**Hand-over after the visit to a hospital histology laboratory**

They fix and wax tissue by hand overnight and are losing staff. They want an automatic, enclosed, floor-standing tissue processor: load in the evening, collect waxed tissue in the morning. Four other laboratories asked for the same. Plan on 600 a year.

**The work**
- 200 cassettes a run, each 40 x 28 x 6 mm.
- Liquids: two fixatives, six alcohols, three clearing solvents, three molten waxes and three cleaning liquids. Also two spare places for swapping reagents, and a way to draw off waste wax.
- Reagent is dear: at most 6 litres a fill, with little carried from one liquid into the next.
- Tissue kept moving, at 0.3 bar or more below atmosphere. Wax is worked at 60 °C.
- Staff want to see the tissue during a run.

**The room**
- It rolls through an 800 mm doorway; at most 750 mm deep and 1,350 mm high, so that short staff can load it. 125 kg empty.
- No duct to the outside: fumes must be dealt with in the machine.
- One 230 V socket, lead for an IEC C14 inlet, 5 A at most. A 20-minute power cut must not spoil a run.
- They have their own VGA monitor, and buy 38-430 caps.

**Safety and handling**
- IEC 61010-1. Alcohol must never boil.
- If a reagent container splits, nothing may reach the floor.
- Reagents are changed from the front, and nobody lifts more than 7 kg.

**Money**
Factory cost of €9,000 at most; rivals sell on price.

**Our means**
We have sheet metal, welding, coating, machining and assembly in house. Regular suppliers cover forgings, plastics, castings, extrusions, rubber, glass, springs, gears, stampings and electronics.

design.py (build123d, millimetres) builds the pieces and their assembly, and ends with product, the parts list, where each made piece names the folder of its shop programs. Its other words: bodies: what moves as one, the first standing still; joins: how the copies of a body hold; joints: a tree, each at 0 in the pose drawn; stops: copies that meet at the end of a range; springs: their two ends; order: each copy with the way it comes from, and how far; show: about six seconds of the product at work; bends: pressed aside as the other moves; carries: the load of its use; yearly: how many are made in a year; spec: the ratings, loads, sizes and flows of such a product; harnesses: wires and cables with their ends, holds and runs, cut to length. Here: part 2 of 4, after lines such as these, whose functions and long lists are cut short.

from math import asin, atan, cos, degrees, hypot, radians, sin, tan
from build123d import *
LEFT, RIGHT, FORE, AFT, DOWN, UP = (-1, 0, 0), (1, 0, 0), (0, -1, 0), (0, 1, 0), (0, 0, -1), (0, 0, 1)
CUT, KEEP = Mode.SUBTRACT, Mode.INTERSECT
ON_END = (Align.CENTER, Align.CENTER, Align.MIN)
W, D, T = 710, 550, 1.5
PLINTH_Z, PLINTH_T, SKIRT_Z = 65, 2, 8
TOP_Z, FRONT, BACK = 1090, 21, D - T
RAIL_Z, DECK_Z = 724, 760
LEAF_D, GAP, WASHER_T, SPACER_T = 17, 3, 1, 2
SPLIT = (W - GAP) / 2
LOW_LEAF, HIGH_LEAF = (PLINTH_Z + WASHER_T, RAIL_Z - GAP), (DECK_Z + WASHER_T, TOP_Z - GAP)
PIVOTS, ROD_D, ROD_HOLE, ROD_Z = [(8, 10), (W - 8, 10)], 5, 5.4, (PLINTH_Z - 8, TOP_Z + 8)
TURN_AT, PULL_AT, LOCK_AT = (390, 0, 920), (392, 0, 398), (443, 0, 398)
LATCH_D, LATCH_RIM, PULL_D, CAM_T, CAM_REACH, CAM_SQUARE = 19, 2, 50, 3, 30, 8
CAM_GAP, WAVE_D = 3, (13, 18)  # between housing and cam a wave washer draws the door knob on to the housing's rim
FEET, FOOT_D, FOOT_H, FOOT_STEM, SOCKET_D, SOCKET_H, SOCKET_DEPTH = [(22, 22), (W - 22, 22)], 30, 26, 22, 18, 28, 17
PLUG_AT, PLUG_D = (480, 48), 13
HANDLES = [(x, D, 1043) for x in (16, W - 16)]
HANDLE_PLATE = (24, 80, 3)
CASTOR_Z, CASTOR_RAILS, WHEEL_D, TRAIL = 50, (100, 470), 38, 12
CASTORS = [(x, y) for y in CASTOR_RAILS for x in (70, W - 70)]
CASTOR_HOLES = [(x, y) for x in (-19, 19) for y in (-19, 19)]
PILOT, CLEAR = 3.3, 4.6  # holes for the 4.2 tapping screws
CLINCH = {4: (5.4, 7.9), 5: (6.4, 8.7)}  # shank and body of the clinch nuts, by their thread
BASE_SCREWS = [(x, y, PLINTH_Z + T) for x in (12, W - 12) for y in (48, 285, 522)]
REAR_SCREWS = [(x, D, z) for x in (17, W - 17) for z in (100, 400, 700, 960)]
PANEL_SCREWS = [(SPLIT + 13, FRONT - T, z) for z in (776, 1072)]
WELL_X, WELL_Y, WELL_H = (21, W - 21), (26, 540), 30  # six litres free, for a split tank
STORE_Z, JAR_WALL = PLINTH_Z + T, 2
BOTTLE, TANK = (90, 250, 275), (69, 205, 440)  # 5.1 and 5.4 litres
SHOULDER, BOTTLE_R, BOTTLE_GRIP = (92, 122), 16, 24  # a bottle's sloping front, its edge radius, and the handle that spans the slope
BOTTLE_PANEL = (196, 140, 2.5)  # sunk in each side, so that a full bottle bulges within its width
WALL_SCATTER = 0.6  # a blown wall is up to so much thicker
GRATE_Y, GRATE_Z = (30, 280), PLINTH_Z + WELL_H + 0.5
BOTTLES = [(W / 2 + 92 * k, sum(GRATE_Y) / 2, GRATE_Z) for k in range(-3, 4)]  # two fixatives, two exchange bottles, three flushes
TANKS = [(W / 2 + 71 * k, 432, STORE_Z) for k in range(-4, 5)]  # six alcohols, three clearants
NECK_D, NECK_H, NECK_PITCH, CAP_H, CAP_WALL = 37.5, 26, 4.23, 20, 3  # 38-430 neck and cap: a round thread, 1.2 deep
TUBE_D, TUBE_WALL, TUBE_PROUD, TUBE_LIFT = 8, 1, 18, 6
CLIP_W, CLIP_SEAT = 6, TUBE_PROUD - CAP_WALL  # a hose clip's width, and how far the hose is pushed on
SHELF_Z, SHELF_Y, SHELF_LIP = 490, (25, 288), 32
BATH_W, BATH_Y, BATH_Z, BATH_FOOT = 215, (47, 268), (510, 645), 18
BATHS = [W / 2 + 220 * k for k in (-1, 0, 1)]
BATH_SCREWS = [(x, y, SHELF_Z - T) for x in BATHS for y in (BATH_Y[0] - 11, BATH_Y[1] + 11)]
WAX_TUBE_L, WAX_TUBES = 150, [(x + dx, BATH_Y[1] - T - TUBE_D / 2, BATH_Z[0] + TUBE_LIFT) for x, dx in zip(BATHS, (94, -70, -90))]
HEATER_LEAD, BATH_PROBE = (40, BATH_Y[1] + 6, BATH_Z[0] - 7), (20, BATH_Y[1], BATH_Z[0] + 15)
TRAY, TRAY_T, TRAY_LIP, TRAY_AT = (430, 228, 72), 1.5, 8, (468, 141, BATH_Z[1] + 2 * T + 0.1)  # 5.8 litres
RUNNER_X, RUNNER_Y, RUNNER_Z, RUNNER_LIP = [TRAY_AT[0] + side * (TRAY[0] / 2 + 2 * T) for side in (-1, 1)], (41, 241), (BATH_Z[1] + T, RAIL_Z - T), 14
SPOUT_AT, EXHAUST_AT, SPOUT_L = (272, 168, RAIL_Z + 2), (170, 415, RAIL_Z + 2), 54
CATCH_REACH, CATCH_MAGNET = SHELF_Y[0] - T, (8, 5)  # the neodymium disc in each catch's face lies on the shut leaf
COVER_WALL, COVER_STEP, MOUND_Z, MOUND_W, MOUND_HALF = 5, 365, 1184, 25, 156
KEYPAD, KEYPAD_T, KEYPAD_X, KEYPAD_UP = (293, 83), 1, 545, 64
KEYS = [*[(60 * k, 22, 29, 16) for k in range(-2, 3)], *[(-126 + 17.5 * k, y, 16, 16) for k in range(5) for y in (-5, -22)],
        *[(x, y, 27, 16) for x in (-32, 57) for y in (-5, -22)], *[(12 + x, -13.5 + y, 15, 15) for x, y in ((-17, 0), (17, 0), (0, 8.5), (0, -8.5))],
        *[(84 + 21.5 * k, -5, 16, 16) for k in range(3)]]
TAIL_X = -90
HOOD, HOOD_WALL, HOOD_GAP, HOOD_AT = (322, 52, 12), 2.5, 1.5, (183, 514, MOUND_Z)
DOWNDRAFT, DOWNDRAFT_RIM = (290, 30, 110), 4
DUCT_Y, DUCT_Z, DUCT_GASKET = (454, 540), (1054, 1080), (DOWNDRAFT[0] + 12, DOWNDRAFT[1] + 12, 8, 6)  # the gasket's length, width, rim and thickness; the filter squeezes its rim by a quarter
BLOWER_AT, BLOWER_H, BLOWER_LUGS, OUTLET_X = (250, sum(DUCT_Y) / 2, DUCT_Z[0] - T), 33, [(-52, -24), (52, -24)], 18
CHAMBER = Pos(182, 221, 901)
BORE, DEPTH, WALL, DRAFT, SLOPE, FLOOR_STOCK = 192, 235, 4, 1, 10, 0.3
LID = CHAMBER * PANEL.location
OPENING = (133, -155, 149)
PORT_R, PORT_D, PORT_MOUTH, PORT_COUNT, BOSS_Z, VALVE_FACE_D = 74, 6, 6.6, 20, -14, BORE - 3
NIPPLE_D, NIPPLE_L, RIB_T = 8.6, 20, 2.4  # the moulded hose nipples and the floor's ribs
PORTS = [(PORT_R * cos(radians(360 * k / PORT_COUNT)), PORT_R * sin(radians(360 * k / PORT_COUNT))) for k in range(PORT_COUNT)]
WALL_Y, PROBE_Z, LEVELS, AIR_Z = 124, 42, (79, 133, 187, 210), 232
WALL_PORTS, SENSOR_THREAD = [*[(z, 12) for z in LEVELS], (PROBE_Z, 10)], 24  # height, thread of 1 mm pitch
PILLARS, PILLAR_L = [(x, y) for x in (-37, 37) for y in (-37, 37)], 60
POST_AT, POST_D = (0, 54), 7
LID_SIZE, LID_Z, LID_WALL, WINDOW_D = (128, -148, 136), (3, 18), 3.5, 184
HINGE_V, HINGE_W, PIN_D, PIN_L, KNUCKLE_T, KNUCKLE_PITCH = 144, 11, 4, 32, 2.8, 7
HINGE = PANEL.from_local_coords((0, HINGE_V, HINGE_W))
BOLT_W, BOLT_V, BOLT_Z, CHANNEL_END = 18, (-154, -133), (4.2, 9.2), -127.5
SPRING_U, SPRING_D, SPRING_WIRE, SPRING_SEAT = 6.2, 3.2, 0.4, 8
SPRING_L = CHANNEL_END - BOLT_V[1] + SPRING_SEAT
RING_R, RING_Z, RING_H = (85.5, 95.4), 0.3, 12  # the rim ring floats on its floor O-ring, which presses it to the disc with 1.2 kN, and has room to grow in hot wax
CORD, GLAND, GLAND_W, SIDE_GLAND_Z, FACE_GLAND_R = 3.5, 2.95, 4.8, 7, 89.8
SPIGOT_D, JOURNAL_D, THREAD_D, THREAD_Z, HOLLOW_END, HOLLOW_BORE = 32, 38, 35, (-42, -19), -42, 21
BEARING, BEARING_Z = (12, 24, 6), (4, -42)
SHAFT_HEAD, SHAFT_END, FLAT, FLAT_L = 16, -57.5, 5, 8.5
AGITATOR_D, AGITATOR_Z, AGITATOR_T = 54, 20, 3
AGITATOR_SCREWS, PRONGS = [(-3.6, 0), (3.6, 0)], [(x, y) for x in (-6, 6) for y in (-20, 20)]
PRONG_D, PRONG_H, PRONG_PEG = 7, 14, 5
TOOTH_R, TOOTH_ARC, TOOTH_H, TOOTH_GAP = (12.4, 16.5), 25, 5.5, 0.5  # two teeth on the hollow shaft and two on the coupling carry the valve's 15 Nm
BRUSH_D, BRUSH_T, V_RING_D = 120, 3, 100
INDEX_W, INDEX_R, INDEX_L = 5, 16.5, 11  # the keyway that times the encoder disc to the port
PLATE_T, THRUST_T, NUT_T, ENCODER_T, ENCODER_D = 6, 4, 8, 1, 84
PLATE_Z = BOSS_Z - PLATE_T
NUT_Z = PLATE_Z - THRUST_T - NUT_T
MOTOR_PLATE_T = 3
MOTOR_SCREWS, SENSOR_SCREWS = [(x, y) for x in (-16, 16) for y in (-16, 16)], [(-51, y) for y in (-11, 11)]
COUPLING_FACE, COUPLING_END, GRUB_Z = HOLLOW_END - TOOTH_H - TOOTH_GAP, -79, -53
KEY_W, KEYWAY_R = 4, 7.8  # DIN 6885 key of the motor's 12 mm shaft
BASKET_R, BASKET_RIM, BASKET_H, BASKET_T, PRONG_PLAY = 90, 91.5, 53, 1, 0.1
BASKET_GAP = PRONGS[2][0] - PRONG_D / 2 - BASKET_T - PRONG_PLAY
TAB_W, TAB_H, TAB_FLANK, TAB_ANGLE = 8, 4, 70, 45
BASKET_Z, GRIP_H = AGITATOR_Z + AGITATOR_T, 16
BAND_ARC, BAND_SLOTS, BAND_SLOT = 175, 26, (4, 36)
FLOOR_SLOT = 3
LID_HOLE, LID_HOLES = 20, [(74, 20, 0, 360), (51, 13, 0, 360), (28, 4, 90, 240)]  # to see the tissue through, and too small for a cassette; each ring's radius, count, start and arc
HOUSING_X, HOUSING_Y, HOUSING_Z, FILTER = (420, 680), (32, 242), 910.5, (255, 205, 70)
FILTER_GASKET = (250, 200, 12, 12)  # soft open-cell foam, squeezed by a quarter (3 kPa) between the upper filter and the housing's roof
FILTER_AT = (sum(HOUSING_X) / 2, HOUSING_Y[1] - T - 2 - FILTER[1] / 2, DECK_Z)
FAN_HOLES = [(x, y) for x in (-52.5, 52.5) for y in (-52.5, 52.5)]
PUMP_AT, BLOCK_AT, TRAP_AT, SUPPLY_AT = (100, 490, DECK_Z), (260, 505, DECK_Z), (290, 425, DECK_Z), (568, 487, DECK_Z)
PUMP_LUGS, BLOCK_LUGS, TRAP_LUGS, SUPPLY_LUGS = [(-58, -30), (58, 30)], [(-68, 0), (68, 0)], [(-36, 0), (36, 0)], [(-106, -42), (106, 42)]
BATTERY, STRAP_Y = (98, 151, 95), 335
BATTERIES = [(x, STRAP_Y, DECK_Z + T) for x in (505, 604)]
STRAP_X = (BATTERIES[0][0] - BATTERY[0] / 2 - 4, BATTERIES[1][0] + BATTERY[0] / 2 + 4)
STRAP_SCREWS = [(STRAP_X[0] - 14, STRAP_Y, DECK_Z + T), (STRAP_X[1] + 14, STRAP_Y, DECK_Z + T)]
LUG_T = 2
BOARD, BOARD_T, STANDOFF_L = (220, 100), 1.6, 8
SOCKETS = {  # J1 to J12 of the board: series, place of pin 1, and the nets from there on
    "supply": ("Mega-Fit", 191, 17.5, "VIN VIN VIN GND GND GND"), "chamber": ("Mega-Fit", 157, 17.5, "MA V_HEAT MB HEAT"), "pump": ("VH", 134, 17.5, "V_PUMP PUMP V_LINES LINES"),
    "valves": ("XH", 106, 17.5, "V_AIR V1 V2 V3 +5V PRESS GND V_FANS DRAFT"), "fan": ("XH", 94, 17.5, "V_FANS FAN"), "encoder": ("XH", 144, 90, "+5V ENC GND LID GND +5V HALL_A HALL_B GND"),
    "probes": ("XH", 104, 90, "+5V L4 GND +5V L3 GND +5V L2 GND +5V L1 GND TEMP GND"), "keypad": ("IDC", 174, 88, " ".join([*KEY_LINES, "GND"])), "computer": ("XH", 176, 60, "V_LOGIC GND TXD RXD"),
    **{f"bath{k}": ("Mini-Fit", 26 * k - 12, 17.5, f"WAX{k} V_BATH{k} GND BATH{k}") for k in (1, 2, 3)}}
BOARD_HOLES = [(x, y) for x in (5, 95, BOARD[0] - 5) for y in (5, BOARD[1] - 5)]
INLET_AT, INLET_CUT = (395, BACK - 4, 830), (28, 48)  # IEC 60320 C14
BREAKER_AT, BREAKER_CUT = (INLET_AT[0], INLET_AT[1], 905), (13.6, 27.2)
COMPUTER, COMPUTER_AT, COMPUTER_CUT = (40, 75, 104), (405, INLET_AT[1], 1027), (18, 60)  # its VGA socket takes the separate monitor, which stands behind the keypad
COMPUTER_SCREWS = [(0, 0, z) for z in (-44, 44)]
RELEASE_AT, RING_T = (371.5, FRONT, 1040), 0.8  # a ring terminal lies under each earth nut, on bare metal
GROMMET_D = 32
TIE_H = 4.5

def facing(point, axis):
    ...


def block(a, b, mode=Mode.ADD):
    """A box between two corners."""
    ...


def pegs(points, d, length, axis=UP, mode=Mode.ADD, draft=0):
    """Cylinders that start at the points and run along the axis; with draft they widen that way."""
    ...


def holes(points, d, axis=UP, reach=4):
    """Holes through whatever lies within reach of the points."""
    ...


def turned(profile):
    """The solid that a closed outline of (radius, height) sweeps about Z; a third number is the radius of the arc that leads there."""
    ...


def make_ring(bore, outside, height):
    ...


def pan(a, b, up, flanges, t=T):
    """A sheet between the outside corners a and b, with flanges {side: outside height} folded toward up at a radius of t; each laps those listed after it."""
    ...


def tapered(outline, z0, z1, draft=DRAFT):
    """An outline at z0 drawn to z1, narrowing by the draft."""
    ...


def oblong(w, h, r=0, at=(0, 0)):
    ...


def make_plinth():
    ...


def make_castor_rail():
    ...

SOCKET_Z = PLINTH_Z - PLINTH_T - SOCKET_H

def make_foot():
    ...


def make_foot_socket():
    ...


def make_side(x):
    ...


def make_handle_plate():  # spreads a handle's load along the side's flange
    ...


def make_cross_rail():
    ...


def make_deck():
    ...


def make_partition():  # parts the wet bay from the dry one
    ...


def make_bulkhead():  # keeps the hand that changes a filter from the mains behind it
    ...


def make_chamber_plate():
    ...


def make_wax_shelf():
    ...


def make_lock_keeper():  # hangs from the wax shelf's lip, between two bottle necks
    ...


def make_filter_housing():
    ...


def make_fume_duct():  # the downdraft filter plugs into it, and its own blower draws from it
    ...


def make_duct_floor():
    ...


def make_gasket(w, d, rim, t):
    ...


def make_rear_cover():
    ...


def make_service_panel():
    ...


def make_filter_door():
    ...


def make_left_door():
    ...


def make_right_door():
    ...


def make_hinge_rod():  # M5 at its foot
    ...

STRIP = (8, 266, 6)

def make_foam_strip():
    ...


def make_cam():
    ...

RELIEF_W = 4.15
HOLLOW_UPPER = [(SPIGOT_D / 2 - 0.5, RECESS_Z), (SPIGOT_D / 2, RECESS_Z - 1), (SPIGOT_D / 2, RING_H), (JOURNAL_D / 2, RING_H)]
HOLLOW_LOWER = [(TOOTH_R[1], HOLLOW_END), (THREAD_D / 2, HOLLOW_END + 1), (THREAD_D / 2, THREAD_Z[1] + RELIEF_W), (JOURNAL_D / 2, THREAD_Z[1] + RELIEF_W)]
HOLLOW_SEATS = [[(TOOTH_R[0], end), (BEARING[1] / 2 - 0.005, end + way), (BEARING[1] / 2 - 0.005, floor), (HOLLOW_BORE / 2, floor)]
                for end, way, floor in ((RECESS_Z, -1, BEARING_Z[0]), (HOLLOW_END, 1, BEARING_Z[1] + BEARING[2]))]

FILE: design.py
def teeth(z):
    """Two opposite sectors of a ring, about the x axis, that rise from z."""
    with BuildPart() as p:
        with BuildSketch(*[Plane.XZ.rotated((0, 0, turn - TOOTH_ARC / 2)) for turn in (0, 180)]), Locations((TOOTH_R[0], z)):
            Rectangle(TOOTH_R[1] - TOOTH_R[0], TOOTH_H, align=Align.MIN)
        revolve(axis=Axis.Z, revolution_arc=TOOTH_ARC)
    return p.part


def make_hollow_shaft():
    with BuildPart() as p:
        add(turned([*HOLLOW_LOWER, *HOLLOW_UPPER[::-1], *HOLLOW_SEATS[0], *HOLLOW_SEATS[1][::-1]]))  # M35 x 1.5 below
        add(Pos(0, 0, THREAD_Z[1]) * make_ring(THREAD_D - 2.4, THREAD_D, RELIEF_W), mode=CUT)
        add(Rot(0, 0, 90) * teeth(HOLLOW_END - TOOTH_H))
        with BuildSketch(Plane.XY.offset(HOLLOW_END)):
            SlotCenterPoint((THREAD_D, 0), (INDEX_R, 0), INDEX_W)
        extrude(amount=INDEX_L, mode=CUT)
    return p.part


SHOULDER_Z = BEARING_Z[0] + BEARING[2]
SHAFT_OUTSIDE = [(BEARING[0] / 2 - 0.5, SHAFT_END), (BEARING[0] / 2, SHAFT_END + 1), (BEARING[0] / 2, SHOULDER_Z), (SHAFT_HEAD / 2 - 0.6, SHOULDER_Z), (SHAFT_HEAD / 2, SHOULDER_Z + 1.5), (SHAFT_HEAD / 2, AGITATOR_Z)]


def make_drive_shaft():
    with BuildPart() as p:
        add(turned([(0, SHAFT_END), *SHAFT_OUTSIDE, (0, AGITATOR_Z)]))
        block((-FLAT, -6, SHAFT_END), (-7, 6, SHAFT_END + FLAT_L), CUT)
        pegs([(*at, AGITATOR_Z) for at in AGITATOR_SCREWS], 3, 6, DOWN, CUT)  # M3
        pegs([(*at, AGITATOR_Z) for at in AGITATOR_SCREWS], 2.5, 7.5, DOWN, CUT)
    return p.part


def make_agitator(drilled=True):
    with BuildPart() as p:
        Cylinder(AGITATOR_D / 2, AGITATOR_T, align=ON_END)
        if drilled:
            holes(PRONGS, PRONG_PEG)
            with Locations(*[(*at, AGITATOR_T) for at in AGITATOR_SCREWS]):
                CounterSinkHole(1.7, 3.4, counter_sink_angle=90)
    return p.part


PRONG_OUTSIDE = [(PRONG_PEG / 2, 0.2 - AGITATOR_T), (PRONG_PEG / 2, 0), (PRONG_D / 2, 0), (PRONG_D / 2, PRONG_H - 3), (PRONG_D / 2 - 3, PRONG_H, 3)]


def make_prong():
    return turned([(0, PRONG_OUTSIDE[0][1]), *PRONG_OUTSIDE, (0, PRONG_H)])


COUPLING_BORE = BEARING[0] + 0.03


def make_coupling():
    """It slides on the motor's key; its set screw carries the agitator only."""
    with BuildPart() as p:
        add(Pos(0, 0, COUPLING_END) * make_ring(COUPLING_BORE, 2 * TOOTH_R[1], COUPLING_FACE - COUPLING_END))
        add(teeth(COUPLING_FACE))
        block((0, -KEY_W / 2, COUPLING_END), (KEYWAY_R, KEY_W / 2, COUPLING_FACE), CUT)
        pegs([(0, 0, GRUB_Z)], 5, 20, LEFT, CUT)  # M5
    return p.part


def make_cover_plate():
    with BuildPart() as p:
        add(make_ring(JOURNAL_D + 1, 130, PLATE_T))
        holes(PILLARS, 5.5, reach=8)
        holes([POST_AT], POST_D + 1, reach=8)
        holes(SENSOR_SCREWS, 3, reach=8)  # M3
    return p.part


def make_motor_plate():
    with BuildPart() as p:
        add(tapered(oblong(90, 90, 8), 0, MOTOR_PLATE_T, 0))
        holes([(0, 0)], 26.4)
        holes(PILLARS + MOTOR_SCREWS, 5.5)
    return p.part


def make_encoder_disc():
    with BuildPart() as p:
        with BuildSketch():
            Circle(ENCODER_D / 2)
            Circle(THREAD_D / 2 + 0.1, mode=CUT)
            SlotCenterPoint((INDEX_R + 3, 0), (INDEX_R + 0.2, 0), INDEX_W - 0.15)
            with PolarLocations(ENCODER_D / 2, 2 * PORT_COUNT):  # a notch for each port and each shut place between
                Rectangle(12, 2, mode=CUT)
            with Locations((-ENCODER_D / 2, 0)):  # and a wide one for home
                Rectangle(12, 5, mode=CUT)
        extrude(amount=ENCODER_T)
    return p.part


# ---- Baskets
def basket_openings():
    """In one half of a basket's circle: drain slots that no cassette passes, and notches for the tabs of the baskets below."""
    with BuildSketch() as s:
        for x in range(21, BASKET_R - 10, 8):
            reach = round(((BASKET_R - 6) ** 2 - x ** 2) ** 0.5)
            with Locations(*[(x, side * (reach + 4) / 2) for side in (-1, 1)]):
                SlotOverall(reach - 4, FLOOR_SLOT, rotation=90)
        with PolarLocations(BASKET_RIM, 2, -TAB_ANGLE, 4 * TAB_ANGLE):
            Rectangle(6, TAB_W + 1)
    return s.sketch


def make_basket_floor():
    """The floor and straight wall. Each prong stands in a closed hole through the bend, and holds the basket level between floor and wall."""
    with BuildPart() as p:
        reach = BASKET_R + 1
        add(pan((BASKET_GAP, -reach, 0), (BASKET_R + 5, reach, 0), UP, {LEFT: BASKET_H}, BASKET_T))
        with BuildSketch():
            Circle(BASKET_RIM)
            Rectangle(2 * (reach + 1), 2 * reach, mode=KEEP)
            add(basket_openings(), mode=CUT)
        extrude(amount=BASKET_H, mode=KEEP)
        for x, y in PRONGS[2:]:
            block((0, y - PRONG_D / 2 - 0.2, 0), (x + PRONG_D / 2 + PRONG_PLAY, y + PRONG_D / 2 + 0.2, PRONG_H / 2), CUT)
        with BuildSketch(Plane.YZ), Locations((0, 40)):  # finger hole
            SlotOverall(24, 14)
        extrude(amount=3, mode=CUT)
    return p.part


def make_basket_band():
    """Two tapered tabs locate what lies above; each pair lies across the one below, and ties its halves together."""
    with BuildPart() as p:
        with BuildSketch(*[Plane.YZ.rotated((0, 0, side * TAB_ANGLE)) for side in (-1, 1)]), Locations((0, BASKET_H)):
            Trapezoid(TAB_W, TAB_H, TAB_FLANK, align=(Align.CENTER, Align.MIN))
        extrude(amount=BASKET_RIM)
        Cylinder(BASKET_RIM, BASKET_H, align=ON_END)
        with BuildSketch(Plane.XZ.rotated((0, 0, -BAND_ARC / 2))), Locations((BASKET_R, BASKET_T)):
            Rectangle(BASKET_T, BASKET_H + TAB_H, align=(Align.MAX, Align.MIN))
        revolve(axis=Axis.Z, revolution_arc=BAND_ARC, mode=KEEP)
        with Locations((0, 0, BASKET_T)), PolarLocations(BASKET_R, 2, -TAB_ANGLE, 4 * TAB_ANGLE):
            Box(6, TAB_W + 2, 2 * TAB_H, mode=CUT)
        pitch = BAND_ARC / BAND_SLOTS
        with Locations((0, 0, (BASKET_H + BASKET_T) / 2)), PolarLocations(BASKET_R, BAND_SLOTS, (pitch - BAND_ARC) / 2, BAND_ARC):
            Box(6, *BAND_SLOT, mode=CUT)
    return p.part


def make_basket_lid():
    with BuildPart() as p:
        with BuildSketch():
            Circle(BASKET_RIM)
            with PolarLocations(BASKET_RIM, 4, TAB_ANGLE):
                Rectangle(6, TAB_W + 1, mode=CUT)
            for r, count, start, arc in LID_HOLES:
                with PolarLocations(r, count, start, arc):
                    Circle(LID_HOLE / 2, mode=CUT)
            add(oblong(19, 26, 0, (7.5, 0)), mode=CUT)
        extrude(amount=BASKET_T)
        add(pan((-6, -12, 0), (1, 12, 0), UP, {RIGHT: GRIP_H}, BASKET_T))  # a tab to lift it by
    return p.part


# ---- Stores
def trough(w, y, z):
    return pan((-w / 2, y[0], z[0]), (w / 2, y[1], z[0]), UP, dict.fromkeys((LEFT, RIGHT), z[1] - z[0]))


def make_well():
    return pan((WELL_X[0] + T, WELL_Y[0], PLINTH_Z), (WELL_X[1] - T, WELL_Y[1], PLINTH_Z), UP, dict.fromkeys((FORE, AFT), WELL_H))


def make_well_end():
    with BuildPart() as p:
        block((0, WELL_Y[0], PLINTH_Z), (T, WELL_Y[1], PLINTH_Z + WELL_H))
    return p.part


def make_bottle_shelf():
    """Level with the well's rim, so that the bottles slide out."""
    with BuildPart() as p:
        add(pan((WELL_X[0] + 4, GRATE_Y[0], GRATE_Z), (WELL_X[1] - 4, GRATE_Y[1], GRATE_Z), DOWN, dict.fromkeys((FORE, AFT), GRATE_Z - STORE_Z)))
        with BuildSketch(Plane.XY.offset(GRATE_Z)), Locations(*[at[:2] for at in BOTTLES]):
            SlotOverall(140, 10, rotation=90)
        extrude(amount=-T, mode=CUT)
    return p.part


def make_bath():
    half = (BATH_Y[1] - BATH_Y[0]) / 2 - T
    return trough(BATH_W - 4, (-half, half), BATH_Z)


def make_bath_end():
    """An end wall and foot; the bath's middle is at y = 0."""
    y = (BATH_Y[1] - BATH_Y[0]) / 2 - T
    with BuildPart() as p:
        add(pan((-BATH_W / 2, y, SHELF_Z), (BATH_W / 2, y, BATH_Z[1]), AFT, {DOWN: BATH_FOOT + T}))
        holes([(0, BATH_SCREWS[1][1] - sum(BATH_Y) / 2, SHELF_Z)], CLINCH[4][0])
        holes([(HEATER_LEAD[0], y, HEATER_LEAD[2])], 9, AFT)
    return p.part


def make_bath_cover():
    z = BATH_Z[1] + T
    return pan((BATHS[0] - BATH_W / 2 - 3.5, BATH_Y[0] - 14, z), (BATHS[-1] + BATH_W / 2 + 3.5, BATH_Y[1] - 16, z), DOWN, {LEFT: 12, RIGHT: 12, FORE: 20})


def make_tray_runner():
    """Its walls are folded in over the waste wax tray's lip, so that the tray stays level when half drawn."""
    with BuildPart() as p:
        add(pan(*zip(RUNNER_X, RUNNER_Y, RUNNER_Z[:1] * 2), UP, dict.fromkeys((LEFT, RIGHT), 20)))
        for x, inward in zip(RUNNER_X, (RIGHT, LEFT)):
            add(pan((x, RUNNER_Y[0], RUNNER_Z[0] + 10), (x, RUNNER_Y[1], RUNNER_Z[1]), inward, {UP: RUNNER_LIP}))
    return p.part


def make_cover_guide():
    """Hangs from the deck over the runner, and keeps the bath cover from tipping."""
    return pan((RUNNER_X[1], RUNNER_Y[0], RAIL_Z), (RUNNER_X[1], RUNNER_Y[1], DECK_Z - T), LEFT, dict.fromkeys((DOWN, UP), RUNNER_LIP))


def make_tube(length):
    return make_ring(TUBE_D - 2 * TUBE_WALL, TUBE_D, length)


def dip_length(size):
    return size[2] + NECK_H + TUBE_PROUD - TUBE_LIFT


def neck(h, inset):
    pegs([(0, 0, h - 5)], NECK_D - 2 * inset, NECK_H + 5)


def tank_form(inset=0):
    """The outside of a tank, or with an inset its room."""
    w, d, h = TANK
    with BuildPart() as p:
        block((inset - w / 2, inset - d / 2, inset), (w / 2 - inset, d / 2 - inset, h - inset))
        fillet(p.edges().filter_by(Axis.Z), 0.42 * w - inset)
        fillet(p.edges().group_by(Axis.Z)[0] + p.edges().group_by(Axis.Z)[-1], 10 - inset)
        neck(h, inset)
        fillet(p.edges(Select.LAST).filter_by(GeomType.CIRCLE).sort_by(Axis.Z)[0], 2 + inset)
    return p.part


def bottle_form(inset=0):
    """The outside of a bottle with its hollow handle, or with an inset its room."""
    (w, d, h), (run, fall) = BOTTLE, SHOULDER
    front, top = BOTTLE_GRIP / 2 + 5.5 - d / 2, h - BOTTLE_GRIP / 2 - 10
    with BuildPart() as p:
        with BuildSketch(Plane.YZ) as side:
            Polygon((-d / 2, 0), (d / 2, 0), (d / 2, h), (run - d / 2, h), (-d / 2, h - fall), align=None)
            fillet(side.vertices(), BOTTLE_R + 2)
            if inset:
                offset(amount=-inset)
        extrude(amount=w / 2 - inset, both=True)
        fillet(p.edges().filter_by(Axis.X, reverse=True), BOTTLE_R - inset)
        panel = Plane.YZ * tapered(oblong(*BOTTLE_PANEL[:2], 30, (0, BOTTLE_R + 6 + BOTTLE_PANEL[1] / 2)), w / 2 - inset, w / 2 - inset - BOTTLE_PANEL[2], 70)
        add([panel, panel.mirror(Plane.YZ)], mode=CUT)
        neck(h, inset)
        fillet(p.edges(Select.LAST).filter_by(GeomType.CIRCLE).sort_by(Axis.Z)[0], 2 + inset)
        with BuildLine(Plane.YZ):
            FilletPolyline((front, h - fall - 10), (front, top), (run + 10 - d / 2, top), radius=BOTTLE_GRIP)
        with BuildSketch(Plane.XY.offset(h - fall - 10)), Locations((0, front)):
            Circle(BOTTLE_GRIP / 2 - inset)
        sweep()
        fillet(p.edges(Select.NEW), 3 + inset)
    return p.part


def make_jar(form):
    with BuildPart() as p:
        add(form())
        add(form(JAR_WALL), mode=CUT)
    return p.part


def make_reagent():
    """Five litres, which fill a bottle to its neck."""
    with BuildPart() as p:
        add(bottle_form(JAR_WALL + WALL_SCATTER))
        extrude(p.faces().sort_by(Axis.Z)[0], amount=WALL_SCATTER)
        split(bisect_by=Plane.XY.offset(BOTTLE[2]), keep=Keep.BOTTOM)
        pegs([(0, 0, 0)], TUBE_D + 1, BOTTLE[2], mode=CUT)
    return p.part


def make_cap():
    """z = 0 bears on the neck's rim; the dip tube hangs loose in the sleeve, so that the cap turns without its hose, and a vent lets the level change."""
    r, guide = NECK_D / 2, TUBE_D / 2 + 0.25
    with BuildPart() as p:
        add(turned([(r, 0), (r, -CAP_H), (r + CAP_WALL + 0.4, -CAP_H), (r + CAP_WALL, CAP_WALL - 1), (r + CAP_WALL - 1, CAP_WALL), (guide, CAP_WALL), (guide, -6), (guide + 1.6, -6), (guide + 1.8, 0)]))
        holes([(10, 0)], 1.5)
    return p.part


def tray_form(inset):
    w, d, h = TRAY
    with BuildPart() as p:
        add(tapered(oblong(w - 2 * (TRAY_LIP + inset), d - 2 * (TRAY_LIP + inset), 25 - inset), h, inset, 4))
        fillet(p.edges().group_by(Axis.Z)[0], 10 - inset)
    return p.part


def make_wax_tray():
    w, d, h = TRAY
    with BuildPart() as p:
        add(tray_form(0))
        block((-w / 2, -d / 2, h - TRAY_T), (w / 2, d / 2, h))
        add(tray_form(TRAY_T), mode=CUT)
    return p.part


# ---- Electrics
def make_battery_tray():
    half = BATTERY[1] / 2 + 2 * T
    return pan((STRAP_X[0] + 1, STRAP_Y - half, DECK_Z), (STRAP_X[1] - 1, STRAP_Y + half, DECK_Z), UP, dict.fromkeys((LEFT, RIGHT, FORE, AFT), 20))


def make_battery_strap():
    (x0, x1), top = STRAP_X, BATTERIES[0][2] + BATTERY[2] + T / 2
    with BuildPart() as p:
        with BuildSketch(Plane.XZ.offset(-STRAP_Y)):
            with BuildLine():
                low = DECK_Z + T / 2
                FilletPolyline((x0 - 24, low), (x0 - T / 2, low), (x0 - T / 2, top), (x1 + T / 2, top), (x1 + T / 2, low), (x1 + 24, low), radius=1.5 * T)
                offset(amount=T / 2, kind=Kind.INTERSECTION)
            make_face()
            add(oblong(x1 - x0 + 46, 4000, 0, ((x0 + x1) / 2, 0)), mode=KEEP)
        extrude(amount=15, both=True)
        holes(STRAP_SCREWS, CLEAR)
    return p.part


def make_board():  # its processor runs valve, pump, heater and interlocks; the firmware is no part of this design
    with BuildPart() as p:
        block((0, 0, 0), (*BOARD, BOARD_T))
        holes(BOARD_HOLES, 3.2)
        for _, x, y, pins in (SOCKETS["supply"], SOCKETS["chamber"]):  # pegs of the Mega-Fit headers
            holes([(x + dx, y - 6) for dx in (-5.2, 5.7 * len(pins.split()) / 2 - 0.5)], 3)
    return p.part


RELEASE_OUTSIDE = [(2.5, -10), (2.95, -9), (2.95, 0), (4, 0), (4, 7), (8, 7), (8, 11), (7, 12)]


def make_release_knob():  # a plug that is pulled to break the vacuum
    return turned([(0, -10), *RELEASE_OUTSIDE, (0, 12)])


# ---- Bought parts
def make_screw(d, length, head="button"):
    r = d / 2
    with BuildPart() as p:
        if head == "countersunk":
            add(turned([(0, -length), (r, -length), (r, -0.62 * d), (1.12 * d, 0), (0, 0)]))
        elif head == "set":
            add(turned([(0, -length), (r - 0.6, -length), (r, 0.6 - length), (r, 0), (0, 0)]))
        elif head == "cap":
            add(turned([(0, -length), (r, -length), (r, 0), (0.85 * d, 0), (0.85 * d, d), (0, d)]))
        elif head == "tapping":
            add(turned([(0, -length), (0.4, -length), (r, 0.8 * d - length), (r, 0), (0.95 * d, 0), (0.95 * d, 0.48 * d), (0.62 * d, 0.83 * d), (0, 0.83 * d)]))
        else:
            add(turned([(0, -length), (r, -length), (r, 0), (0.95 * d, 0), (0.95 * d, 0.08 * d), (0.4 * d, 0.55 * d, d), (0, 0.55 * d)]))
        with BuildSketch(p.faces().sort_by(Axis.Z)[-1]):
            if head == "tapping":
                Rectangle(d, 0.9)
                Rectangle(0.9, d)
            else:
                RegularPolygon(0.3 * d if head != "set" else 0.25 * d, 6, major_radius=False)
        extrude(amount=-0.35 * d, mode=CUT)
    return p.part


def make_nut(d, flats, height):
    with BuildPart() as p:
        with BuildSketch():
            RegularPolygon(flats / 2, 6, major_radius=False)
            if d:
                Circle(d / 2, mode=CUT)
        extrude(amount=height)
    return p.part


def make_clinch_nut(d):
    shank, body = CLINCH[d]
    return turned([(d / 2, -0.9), (shank / 2, -0.9), (shank / 2, 0), (body / 2, 0), (body / 2, 2), (d / 2, 2)])


def make_hinge_pin():
    r = PIN_D / 2
    return turned([(0, 0), (r, 0), (r, PIN_L - KNUCKLE_T), (r + 0.05, PIN_L - KNUCKLE_T), (r + 0.05, PIN_L), (0, PIN_L)])


def make_pin(d, length):
    with BuildPart() as p:
        Cylinder(d / 2, length, align=ON_END)
    return p.part


def make_o_ring(bore, cord=CORD):
    with BuildPart() as p:
        Torus((bore + cord) / 2, cord / 2)
    return p.part


def make_castor_plate():
    with BuildPart() as p:
        add(tapered(oblong(50, 50, 5), CASTOR_Z - 2.5, CASTOR_Z, 0))
        holes([(*at, CASTOR_Z) for at in CASTOR_HOLES], 5.5)
        add(turned([(0, WHEEL_D + 2), (8, WHEEL_D + 2), (8, WHEEL_D + 4), (5, WHEEL_D + 4), (5, CASTOR_Z), (0, CASTOR_Z)]))
    return p.part

def make_castor_fork():
    with BuildPart() as p:
        add(turned([(8.1, WHEEL_D + 2), (17, WHEEL_D + 2), (17, CASTOR_Z - 2.5), (5.1, CASTOR_Z - 2.5), (5.1, WHEEL_D + 4.1), (8.1, WHEEL_D + 4.1)]))
        with BuildSketch(Plane.YZ.offset(-12), Plane.YZ.offset(10)):
            Polygon((-12, WHEEL_D + 3), (TRAIL - 7, WHEEL_D / 2 - 7), (TRAIL + 7, WHEEL_D / 2 - 7), (12, WHEEL_D + 3), align=None)
        extrude(amount=2)
        pegs([(-12, TRAIL, WHEEL_D / 2)], 8, 24, RIGHT)
    return p.part


def make_castor_wheel():
    r = WHEEL_D / 2
    return turned([(4.1, -9.7), (r - 2, -9.7), (r, -7.7), (r, 7.7), (r - 2, 9.7), (4.1, 9.7)])


def make_hole_plug():
    return turned([(0, -5), (PLUG_D / 2 - 0.5, -5), (PLUG_D / 2 + 0.4, -2.6), (PLUG_D / 2, -PLINTH_T), (PLUG_D / 2, 0), (8, 0), (7, 1.2), (0, 1.5)])


def make_handle():
    return turned([(0, -14), (4, -14), (4, 0), (10, 0), (13.5, 80), (13, 81), (13.5, 82), (9.5, 105), (0, 106)])


def make_latch_housing(grip):
    """Of a quarter-turn latch; z runs into the door, and the cam lies at grip."""
    return turned([(6.1, -LATCH_RIM), (12, -LATCH_RIM), (13, -1), (13, 0), (LATCH_D / 2, 0), (LATCH_D / 2, grip - CAM_GAP), (6.1, grip - CAM_GAP)])


def make_wave_washer():
    return make_ring(*WAVE_D, CAM_GAP)


def make_latch_insert(grip, wing):
    with BuildPart() as p:
        pegs([(0, 0, -2.2)], 12, grip + 2.2)
        block((-CAM_SQUARE / 2, -CAM_SQUARE / 2, grip), (CAM_SQUARE / 2, CAM_SQUARE / 2, grip + CAM_T - 0.2))
        pegs([(0, 0, grip + CAM_T)], 5, 10, DOWN, CUT)  # M5
        if wing:
            add(turned([(0, -6), (14.5, -5), (16.5, -3), (16.5, -LATCH_RIM), (0, -LATCH_RIM)]))
            with BuildSketch(Plane.XZ) as fin:
                Polygon((-16, -3), (-15, -20), (-6, -20), (16, -7), (16, -3), align=None)
                fillet(fin.vertices().group_by(Axis.Y)[0], 4)
            extrude(amount=3.5, both=True)
        else:
            block((-4, -0.8, -3), (4, 0.8, 6), CUT)
    return p.part


def make_pull():
    r = PULL_D / 2
    with BuildPart() as p:
        add(turned([(0, -2), (27.5, -2), (28.5, -1), (28.5, 0), (r, 0), (r, T), (r + 0.4, T + 0.5), (r - 1, 15), (0, 15)]))
        pegs([(0, 0, 0)], PULL_D - 5, 13, mode=CUT)
        with BuildSketch():
            Circle(r - 2.5)
            Rectangle(PULL_D, r, align=(Align.CENTER, Align.MIN), mode=KEEP)
        extrude(amount=-2, mode=CUT)
    return p.part


def make_magnet_catch():
    with BuildPart() as p:
        block((-14, -CATCH_REACH, -7), (14, 0, 7))
        block((-27, -2, -7), (27, 0, 7))
        pegs([(0, -CATCH_REACH, 0)], *CATCH_MAGNET, AFT, CUT)
        holes([(x, 0, 0) for x in (-21, 21)], CLEAR, AFT)
    return p.part


def make_keypad():
    with BuildPart() as p:
        add(tapered(oblong(*KEYPAD, 4), 0, KEYPAD_T, 0))
        with BuildSketch(Plane.XY.offset(KEYPAD_T)):  # embossed border and keys
            RectangleRounded(KEYPAD[0] - 10, KEYPAD[1] - 10, 4)
            RectangleRounded(KEYPAD[0] - 13, KEYPAD[1] - 13, 2.5, mode=CUT)
            add([oblong(w, h, 3, (x, y)) for x, y, w, h in KEYS])
        extrude(amount=0.6)
        block((TAIL_X - 13, -4, -14), (TAIL_X + 13, 4, 0))
    return p.part


def make_filter():
    w, d, h = FILTER
    with BuildPart() as p:
        Box(w, d, h, align=ON_END)
        chamfer(p.edges().group_by(Axis.Z)[-1].sort_by(Axis.Y)[-1], 4)  # leads it under the gasket
        block((-30, -d / 2 - 12, h / 2 - 2), (30, -d / 2, h / 2 + 2))
        for z in (0, h):
            block((15 - w / 2, 15 - d / 2, z - 3), (w / 2 - 15, d / 2 - 15, z + 3), CUT)
    return p.part


def make_downdraft_filter():
    w, d, h = DOWNDRAFT
    with BuildPart() as p:
        add(tapered(oblong(w, d, 2), -h, 0, 0))
        add(tapered(oblong(HOOD[0] - 7, d + 10, 2), 0, DOWNDRAFT_RIM, 0))
        block((5 - w / 2, 4 - d / 2, -5), (w / 2 - 5, d / 2 - 4, 10), CUT)
    return p.part


def make_hose_clip(d):
    return make_ring(d, d + 4.5, CLIP_W)


SENSOR_CORD, SENSOR_GLAND = 1.5, 1.15


def make_sensor(d):
    """z = 0 bears on the boss; the hexagon holds an O-ring."""
    with BuildPart() as p:
        add(turned([(0, -SENSOR_THREAD - 3), (d / 2 - 2, -SENSOR_THREAD), (d / 2, -SENSOR_THREAD), (d / 2, 0), (4.5, 0), (4.5, 18), (0, 18)]))
        add(make_nut(0, d + 5, 6))
        add(make_ring(d, d + 3.8, SENSOR_GLAND), mode=CUT)
    return p.part


def make_shaft_nut():
    with BuildPart() as p:
        add(make_ring(THREAD_D, 52, NUT_T))
        with PolarLocations(26, 4):
            Box(4, 5, 2 * NUT_T, mode=CUT)
    return p.part


MOTOR_L = 100


def make_motor():
    with BuildPart() as p:
        add(turned([(0, -MOTOR_L), (25, -MOTOR_L), (25, -45), (28, -45), (28, 0), (13, 0), (13, 2), (6.1, 2), (6.1, -10), (0, -10)]))
        pegs(MOTOR_SCREWS, 5, 10, DOWN, CUT)
    return p.part


def make_motor_shaft():
    with BuildPart() as p:
        pegs([(0, 0, -9.8)], BEARING[0], 34.8)
        block((KEYWAY_R - 0.3, 0.01 - KEY_W / 2, 5), (0, KEY_W / 2 - 0.01, 23))
    return p.part


def make_slot_sensor():
    with BuildPart() as p:
        block((-58, -6, PLATE_Z), (-36, 6, NUT_Z - 8))
        block((-56, -15, PLATE_Z), (-46, 15, PLATE_Z - 3))
        block((-44, -7, NUT_Z + 1.5), (-35, 7, NUT_Z - ENCODER_T - 1.5), CUT)
        holes([(*at, PLATE_Z) for at in SENSOR_SCREWS], 3.3)
    return p.part


def make_brush_plate():
    """Its rim stands round the slip ring and carries the V-ring."""
    bore, rim = JOURNAL_D / 2 + 2, V_RING_D / 2
    with BuildPart() as p:
        add(turned([(bore, 0), (BRUSH_D / 2, 0), (BRUSH_D / 2, BRUSH_T), (rim, BRUSH_T), (rim, 9.5), (rim - 2.5, 9.5), (rim - 2.5, 5), (bore, 5)]))
        pegs([POST_AT], POST_D, 24, DOWN)
    return p.part


def make_v_ring():
    """As fitted, stretched from a bore of 90. Its lip runs under the valve disc, and shuts brushes and heater off from the ports."""
    r, top = V_RING_D / 2, RING_H - BRUSH_T
    return turned([(r - 0.2, 0), (r + 6, 0), (r + 6, 4), (r + 2, 4.5), (r + 7.5, top), (r + 6.5, top + 0.3), (r - 0.2, 5.5)])


HEATER_TAGS, SLIP_Z = [(0, y, RING_H - 2) for y in (-35, 35)], 5.2
LIVE_TRACK, LIVE_ARC = (40, 44), 45  # the outer track has copper only about the y axis, where its brush stands: it feeds the heater at the wax ports and between them


def make_slip_ring():
    with BuildPart() as p:
        add(Pos(0, 0, SLIP_Z) * make_ring(JOURNAL_D + 0.06, V_RING_D - 8, RING_H - 2 - SLIP_Z))
        holes(HEATER_TAGS, 2.1, reach=6)
        with BuildSketch(Plane.XZ.rotated((0, 0, 90 + LIVE_ARC / 2))), Locations((LIVE_TRACK[0], SLIP_Z)):  # bare of copper, 0.1 deep
            Rectangle(LIVE_TRACK[1] - LIVE_TRACK[0], 0.2, align=(Align.MIN, Align.CENTER))
        revolve(axis=Axis.Z, revolution_arc=360 - LIVE_ARC, mode=CUT)
    return p.part


def make_disc_heater():
    with BuildPart() as p:
        add(Pos(0, 0, RING_H - 1) * make_ring(JOURNAL_D + 4, V_RING_D + 4, 1))
        pegs(HEATER_TAGS, 6, 1)
        pegs(HEATER_TAGS, 2, RING_H - 2 - SLIP_Z, DOWN)  # its two pins pass the slip ring and are soldered from below
    return p.part


def make_bath_heater():
    x, y, z = HEATER_LEAD
    y -= sum(BATH_Y) / 2
    with BuildPart() as p:
        block((-90, -90, BATH_Z[0] - 1.5), (90, 90, BATH_Z[0]))
        block((x - 15, 60, z - 5), (x + 15, 90, BATH_Z[0]))
        pegs([(x, y, z)], 8, y - 90, FORE)
    return p.part


def make_bath_probe():
    with BuildPart() as p:
        block((-4, 0, -6), (4, 5, 6))
    return p.part


CUFF_D, CUFF_L = 17.5, 18


def make_heater_cuff(bore):
    return make_ring(bore - 0.2, CUFF_D, CUFF_L)


def make_blower():
    """It hangs from z = 0, draws from above and blows to the rear."""
    with BuildPart() as p:
        pegs([(0, 0, 0)], 94, BLOWER_H, DOWN)
        block((OUTLET_X - 29, 0, 0), (OUTLET_X + 29, 50, -BLOWER_H))
        add(tapered(oblong(116, 12, 5, (0, BLOWER_LUGS[0][1])), -LUG_T, 0, 0))
        holes(BLOWER_LUGS, CLEAR)
        pegs([(0, 0, 0)], 60, BLOWER_H - 2, DOWN, CUT)
        block((OUTLET_X - 27, 0, -2), (OUTLET_X + 27, 50, 2 - BLOWER_H), CUT)
    return p.part


def make_computer():
    """y = 0 is the outside of the flange behind which it is screwed."""
    (w, d, h), (cut_w, cut_h) = COMPUTER, COMPUTER_CUT
    with BuildPart() as p:
        block((-w / 2, -T - d, -h / 2), (w / 2, -T, h / 2))
        block((0.5 - cut_w / 2, -T, 0.5 - cut_h / 2), (cut_w / 2 - 0.5, 0, cut_h / 2 - 0.5))
        block((-3.95, 0, 2.85), (3.95, 6, 19.15))  # DE-15 socket, VGA
        pegs([(0, 0, z) for z in (-1.5, 23.5)], 5, 5, AFT)
        block((-2.55, -9, -24), (2.55, 0, -11.5), CUT)  # USB-A socket
        pegs(COMPUTER_SCREWS, 3, 8, FORE, CUT)  # M3
    return p.part


def make_fan():
    with BuildPart() as p:
        add([tapered(oblong(120, 120, 6), 0, 4, 0), make_pin(120, 32)])
        pegs([(0, 0, 0)], 114, 30, mode=CUT)
        add([Pos(0, 0, 30) * make_ring(d, d + 12, 2) for d in (52, 68, 84, 100)], mode=CUT)
        pegs([(0, 0, 4)], 46, 28)
        with Locations((0, 0, 31)), PolarLocations(38, 4):
            Box(40, 4, 2)
        with Locations((0, 0, 16)), PolarLocations(37, 7), Locations(Rot(35, 0, 0)):
            Box(34, 24, 1.5)
        holes(FAN_HOLES, 4.5)
    return p.part


def lugs(places, w, d):
    """The foot plate of a unit that stands on the deck."""
    with BuildPart() as p:
        Box(w, d, LUG_T, align=ON_END)
        holes(places, CLEAR)
    return p.part


PUMP_PORTS, BLOCK_PORTS, TRAP_PORTS = [(25, y, 115) for y in (-14, 14)], [(21 * k, -10, 50) for k in range(-2, 3)], [(x, 0, 130) for x in (-12, 12)]


def make_pump():
    with BuildPart() as p:
        add(lugs(PUMP_LUGS, 130, 74))
        pegs([(-48, 0, 30)], 52, 55, RIGHT)
        block((0, -27, 0), (50, 27, 80))
        pegs([(25, 0, 80)], 56, 20)
        pegs(PUMP_PORTS, 8, 15, DOWN)
    return p.part


def make_valve_block():
    with BuildPart() as p:
        add(lugs(BLOCK_LUGS, 150, 44))
        block((-58, -22, 0), (58, 22, 35))
        pegs([(x, 10, 35) for x in (-42, -14, 14, 42)], 20, 30)
        pegs(BLOCK_PORTS, 8, 15, DOWN)
    return p.part


def make_trap():
    with BuildPart() as p:
        add(lugs(TRAP_LUGS, 86, 40))
        add(turned([(0, 0), (24, 0), (24, 95), (27, 95), (27, 115), (0, 115)]))
        pegs(TRAP_PORTS, 8, 15, DOWN)
    return p.part


def make_supply():
    with BuildPart() as p:
        add(lugs(SUPPLY_LUGS, 224, 100))
        block((-98, -50, 0), (98, 50, 62))
        block((-108, -32, 0), (-98, 48, 30))
    return p.part


BATTERY_TABS = [(x, 60, BATTERY[2] + 8) for x in (-30, 30)]


def make_battery():
    with BuildPart() as p:
        Box(*BATTERY, align=ON_END)
        for x, y, z in BATTERY_TABS:
            block((x - 3.15, y - 0.4, z - 8), (x + 3.15, y + 0.4, z))
    return p.part


def make_inlet():
    w, h = INLET_CUT
    with BuildPart() as p:
        block((-w / 2 - 3, 0, -h / 2 - 3), (w / 2 + 3, 3, h / 2 + 3))
        block((0.1 - w / 2, -30, 0.1 - h / 2), (w / 2 - 0.1, 0, h / 2 - 0.1))
        for z in (-h / 2, h / 2):
            block((-5, -T - 3, z - 0.4), (5, -T, z + 0.4))
        block((-12, -14, -20), (12, 3, -3), CUT)
        for x, z in ((-7, -13), (7, -13), (0, -9)):
            block((x - 1, -14, z - 2), (x + 1, 0, z + 2))
        block((-9, 3, 8), (9, 6, 20))
    return p.part


def make_breaker():
    w, h = BREAKER_CUT
    with BuildPart() as p:
        block((-w / 2 - 2, 0, -h / 2 - 2), (w / 2 + 2, 3, h / 2 + 2))
        block((0.1 - w / 2, -30, 0.1 - h / 2), (w / 2 - 0.1, 0, h / 2 - 0.1))
        for z in (-h / 2, h / 2):
            block((-4, -T - 3, z - 0.4), (4, -T, z + 0.4))
        block((-5, 3, -10), (5, 6, 10))
    return p.part


def make_grommet():
    r = GROMMET_D / 2
    return turned([(r - 1.5, -5), (r - 0.5, -5), (r + 0.4, -0.5), (r, 0), (r, T), (r + 3, T), (r + 3, T + 1.5), (r - 0.5, T + 1.5), (r - 1.5, T)])


def make_tie_mount():
    with BuildPart() as p:
        Box(19, 19, 1.2, align=ON_END)
        Box(8, 8, TIE_H, align=ON_END)
        block((-2.5, -5, 1.2), (2.5, 5, 3), CUT)
    return p.part


def make_tie_bridge():
    with BuildPart() as p:
        Box(20, 8, 1, align=ON_END)
        Box(8, 8, TIE_H, align=ON_END)
        block((-3, -4, 0), (3, 4, TIE_H - 1), CUT)
    return p.part


def make_release_socket():
    """z runs through the partition's flange to the hose."""
    return turned([(3, -3), (7, -3), (7, 0), (5, 0), (5, 12), (4, 12), (4, 27), (2, 27), (2, 9), (3, 9)])


# ---- Places
GRIPS = (FRONT + T, SHELF_Y[0] + 2 * T + 1)
TURN, LOCK = Plane(TURN_AT, LEFT, AFT).location, Plane(LOCK_AT, UP, AFT).location
BATH_AT = [Pos(x, sum(BATH_Y) / 2, 0) for x in BATHS]
JARS = [(at, BOTTLE) for at in BOTTLES] + [(at, TANK) for at in TANKS]
BASKETS = [CHAMBER * Pos(0, 0, BASKET_Z + BASKET_H * level) * Rot(0, 0, turn + 90 * (level % 2)) for level in range(3) for turn in (0, 180)]
SPRINGS = [LID * facing((u, BOLT_V[1] - SPRING_SEAT, sum(BOLT_Z) / 2), AFT) for u in (-SPRING_U, SPRING_U)]


def spot(place, *point):
    return tuple((place * Pos(*point)).position)


def near(point, *offset):
    return tuple(Vector(point) + Vector(*offset))


# Each mouth that takes a hose: its piece, its place, and the way out
NIPPLES = [*[("Vessel-1", spot(CHAMBER, *at, BOSS_Z - NIPPLE_L), DOWN) for at in PORTS], ("Vessel-1", spot(CHAMBER, 0, WALL_Y, AIR_Z), AFT)]
BOTTLE_TOPS, TANK_TOPS = ([(f"{name} tube-{k}", near(at, 0, 0, TUBE_LIFT + dip_length(size)), UP) for k, at in enumerate(places, 1)] for name, places, size in (("Bottle", BOTTLES, BOTTLE), ("Tank", TANKS, TANK)))
WAX_TOPS = [(f"Wax tube-{k}", near(at, 0, 0, WAX_TUBE_L), UP) for k, at in enumerate(WAX_TUBES, 1)]
PUMP_ENDS, BLOCK_ENDS, TRAP_ENDS, DECK_ENDS = ([(copy, near(at, *port), UP) for copy, at, ports in units for port in ports] for units in (
    [("Air pump-1", PUMP_AT, PUMP_PORTS)], [("Air valves-1", BLOCK_AT, BLOCK_PORTS)], [("Vapour trap-1", TRAP_AT, TRAP_PORTS)], [(copy, at, [(0, 0, SPOUT_L)]) for copy, at in (("Wax spout-1", SPOUT_AT), ("Exhaust tube-1", EXHAUST_AT))]))
RELEASE_END = ("Release socket-1", near(RELEASE_AT, 0, 27, 0), AFT)
TUBE_ENDS = [*BOTTLE_TOPS, *TANK_TOPS, *WAX_TOPS, *PUMP_ENDS, *BLOCK_ENDS, *TRAP_ENDS, *DECK_ENDS, RELEASE_END]
# The ports follow the run round the ring: bottles, alcohols, clearants, the baths from right to left, waste. Wax crosses no cold port.
BOTTLE_PORTS, TANK_PORTS, WAX_PORTS = slice(11, 18), slice(10, 1, -1), (1, 0, 19, 18)


def lid_stop():
    """The angle at which the lid's top meets the cover's edge behind it."""
    y, z = OPENING[2] + (MOUND_Z - CHAMBER.position.Z - 200) * tan(radians(DRAFT)) - HINGE.Y, MOUND_Z - CHAMBER.position.Z - HINGE.Z
    return round(180 + SLOPE - degrees(atan(z / y) + asin((LID_Z[1] - HINGE_W) / hypot(y, z))))


if __name__ == "__main__":
    tapping, screw_m5, clinch_m4, clinch_m5, castor_plate = make_screw(4.2, 9.5, "tapping"), make_screw(5, 8), make_clinch_nut(4), make_clinch_nut(5), make_castor_plate()
    fork, wheel, foot, socket, plug, handle, rail = make_castor_fork(), make_castor_wheel(), make_foot(), make_foot_socket(), make_hole_plug(), make_handle(), make_castor_rail()
    rod, washer, strip, cam, latch_nut, catch = make_hinge_rod(), make_ring(5.3, 10, WASHER_T), make_foam_strip(), make_cam(), make_nut(LATCH_D, 22, 4), make_magnet_catch()
    bottle, tank, cap, bottle_tube, tank_tube = make_jar(bottle_form), make_jar(tank_form), make_cap(), make_tube(dip_length(BOTTLE)), make_tube(dip_length(TANK))
    bath, bath_end, wax_tube, bath_heater, well_end = make_bath(), make_bath_end(), make_tube(WAX_TUBE_L), make_bath_heater(), make_well_end()
    level_sensor, pillar, bearing, shaft_nut, prong = make_sensor(12), make_ring(5.3, 10, PILLAR_L), make_ring(*BEARING), make_shaft_nut(), make_prong()
    floor, band, spring, hinge_pin = make_basket_floor(), make_basket_band(), make_ring(SPRING_D - 2 * SPRING_WIRE, SPRING_D, SPRING_L), make_hinge_pin()
    cartridge, battery, grommet, standoff, weld_nut = make_filter(), make_battery(), make_grommet(), make_ring(3, 4.2, STANDOFF_L), make_nut(8, 14, 6.5)
    screw_m3, screw_m4, motor_screw, mount_screw, top_screw = make_screw(3, 6), make_screw(4, 6), make_screw(5, 10), make_screw(6.3, 19, "tapping"), make_screw(4.2, 13, "tapping")
    sunk_m3, pillar_screw, spacer, tie_mount, tie_bridge = make_screw(3, 8, "countersunk"), make_screw(5, 80, "cap"), make_ring(5.3, 10, SPACER_T), make_tie_mount(), make_tie_bridge()
    handle_plate, deck_tube, stud, earth_nut, rod_nut, switch_nut = make_handle_plate(), make_tube(SPOUT_L), make_pin(4, 12), make_nut(4, 7, 5), make_nut(5, 8, 4.7), make_nut(8, 13, 4)
    nipple_clip, tube_clip, sensor_ring = make_hose_clip(NIPPLE_D + 0.25), make_hose_clip(TUBE_D), make_o_ring(12, SENSOR_CORD)
    cuff, bath_probe, catch_magnet = make_heater_cuff(NIPPLE_D + 4.75), make_bath_probe(), make_pin(*CATCH_MAGNET)
    assembly = Compound(children=[
        Pos() * make_plinth(),  # Plinth-1
        *[Pos(0, y, 0) * rail for y in CASTOR_RAILS],  # Castor rail
        *[Pos(x + u, y + v, CASTOR_Z + PLINTH_T) * clinch_m5 for x, y in CASTORS for u, v in CASTOR_HOLES],  # Castor nut
        *[facing((x, y, PLINTH_Z - PLINTH_T), DOWN) * clinch_m5 for x, y, _ in BASE_SCREWS],  # Base nut
        *[Pos(*at) * castor_plate for at in CASTORS],  # Castor plate
        *[Pos(*at) * fork for at in CASTORS],  # Castor fork
        *[facing((x, y + TRAIL, WHEEL_D / 2), RIGHT) * wheel for x, y in CASTORS],  # Castor wheel
        *[facing((x + u, y + v, CASTOR_Z - 2.5), DOWN) * screw_m5 for x, y in CASTORS for u, v in CASTOR_HOLES],  # Castor screw
        *[Pos(*at, SOCKET_Z) * socket for at in FEET],  # Foot socket
        *[Pos(*at) * foot for at in FEET],  # Foot
        *[facing((x, *PLUG_AT), way) * plug for x, way in ((0, LEFT), (W, RIGHT))],  # Hole plug
        Pos() * make_side(0),  # Left side-1
        Pos() * make_side(W),  # Right side-1
        Pos() * make_deck(),  # Deck-1
        Pos() * make_partition(),  # Partition-1
        Pos() * make_bulkhead(),  # Bulkhead-1
        Pos() * make_chamber_plate(),  # Chamber plate-1
        Pos() * make_wax_shelf(),  # Wax shelf-1
        Pos() * make_lock_keeper(),  # Lock keeper-1
        Pos() * make_filter_housing(),  # Filter housing-1
        Pos() * make_cross_rail(),  # Cross rail-1
        Pos() * make_cover_guide(),  # Cover guide-1
        Pos() * make_fume_duct(),  # Fume duct-1
        Pos() * make_duct_floor(),  # Duct floor-1
        Pos(*HOOD_AT[:2], DUCT_Z[1]) * make_gasket(*DUCT_GASKET),  # Duct gasket-1
        Pos(*FILTER_AT[:2], HOUSING_Z - T - FILTER_GASKET[3]) * make_gasket(*FILTER_GASKET),  # Filter gasket-1
        Pos(BLOWER_AT) * make_blower(),  # Blower-1
        *[facing(near(BLOWER_AT, *at, -LUG_T), DOWN) * tapping for at in BLOWER_LUGS],  # Blower screw
        Pos(SPOUT_AT) * deck_tube,  # Wax spout-1
        Pos(EXHAUST_AT) * deck_tube,  # Exhaust tube-1
        *[Pos(at) * screw_m5 for at in BASE_SCREWS],  # Base screw
        *[Plane((x, BACK - T, z), RIGHT, FORE).location * handle_plate for x, _, z in HANDLES],  # Handle plate
        *[facing((x, BACK - T - HANDLE_PLATE[2], z), FORE) * weld_nut for x, _, z in HANDLES],  # Weld nut
        *[facing(at, AFT) * handle for at in HANDLES],  # Handle
        Pos() * make_rear_cover(),  # Rear cover-1
        *[facing(at, AFT) * tapping for at in REAR_SCREWS],  # Rear screw
        Pos() * make_service_panel(),  # Service panel-1
        *[facing(at, FORE) * tapping for at in PANEL_SCREWS],  # Panel screw
        Pos() * make_filter_door(),  # Filter door-1
        Pos() * make_left_door(),  # Left door-1
        Pos() * make_right_door(),  # Right door-1
        *[Pos(*at, ROD_Z[0]) * rod for at in PIVOTS],  # Hinge rod
        *[Plane((*at, PLINTH_Z - PLINTH_T), AFT, DOWN).location * rod_nut for at in PIVOTS],  # Rod nut
        *[Pos(*at, z) * washer for z in (PLINTH_Z, DECK_Z) for at in PIVOTS],  # Door washer
        *[Pos(*at, z) * spacer for z in (LOW_LEAF[1], HIGH_LEAF[1]) for at in PIVOTS],  # Door spacer
        *[Plane((x + STRIP[0] / 2, FRONT, sum(HIGH_LEAF) / 2), RIGHT, FORE).location * strip for x in (0.5, W - SPLIT - 0.5)],  # Foam strip
        TURN * make_latch_housing(GRIPS[0]),  # Knob housing-1
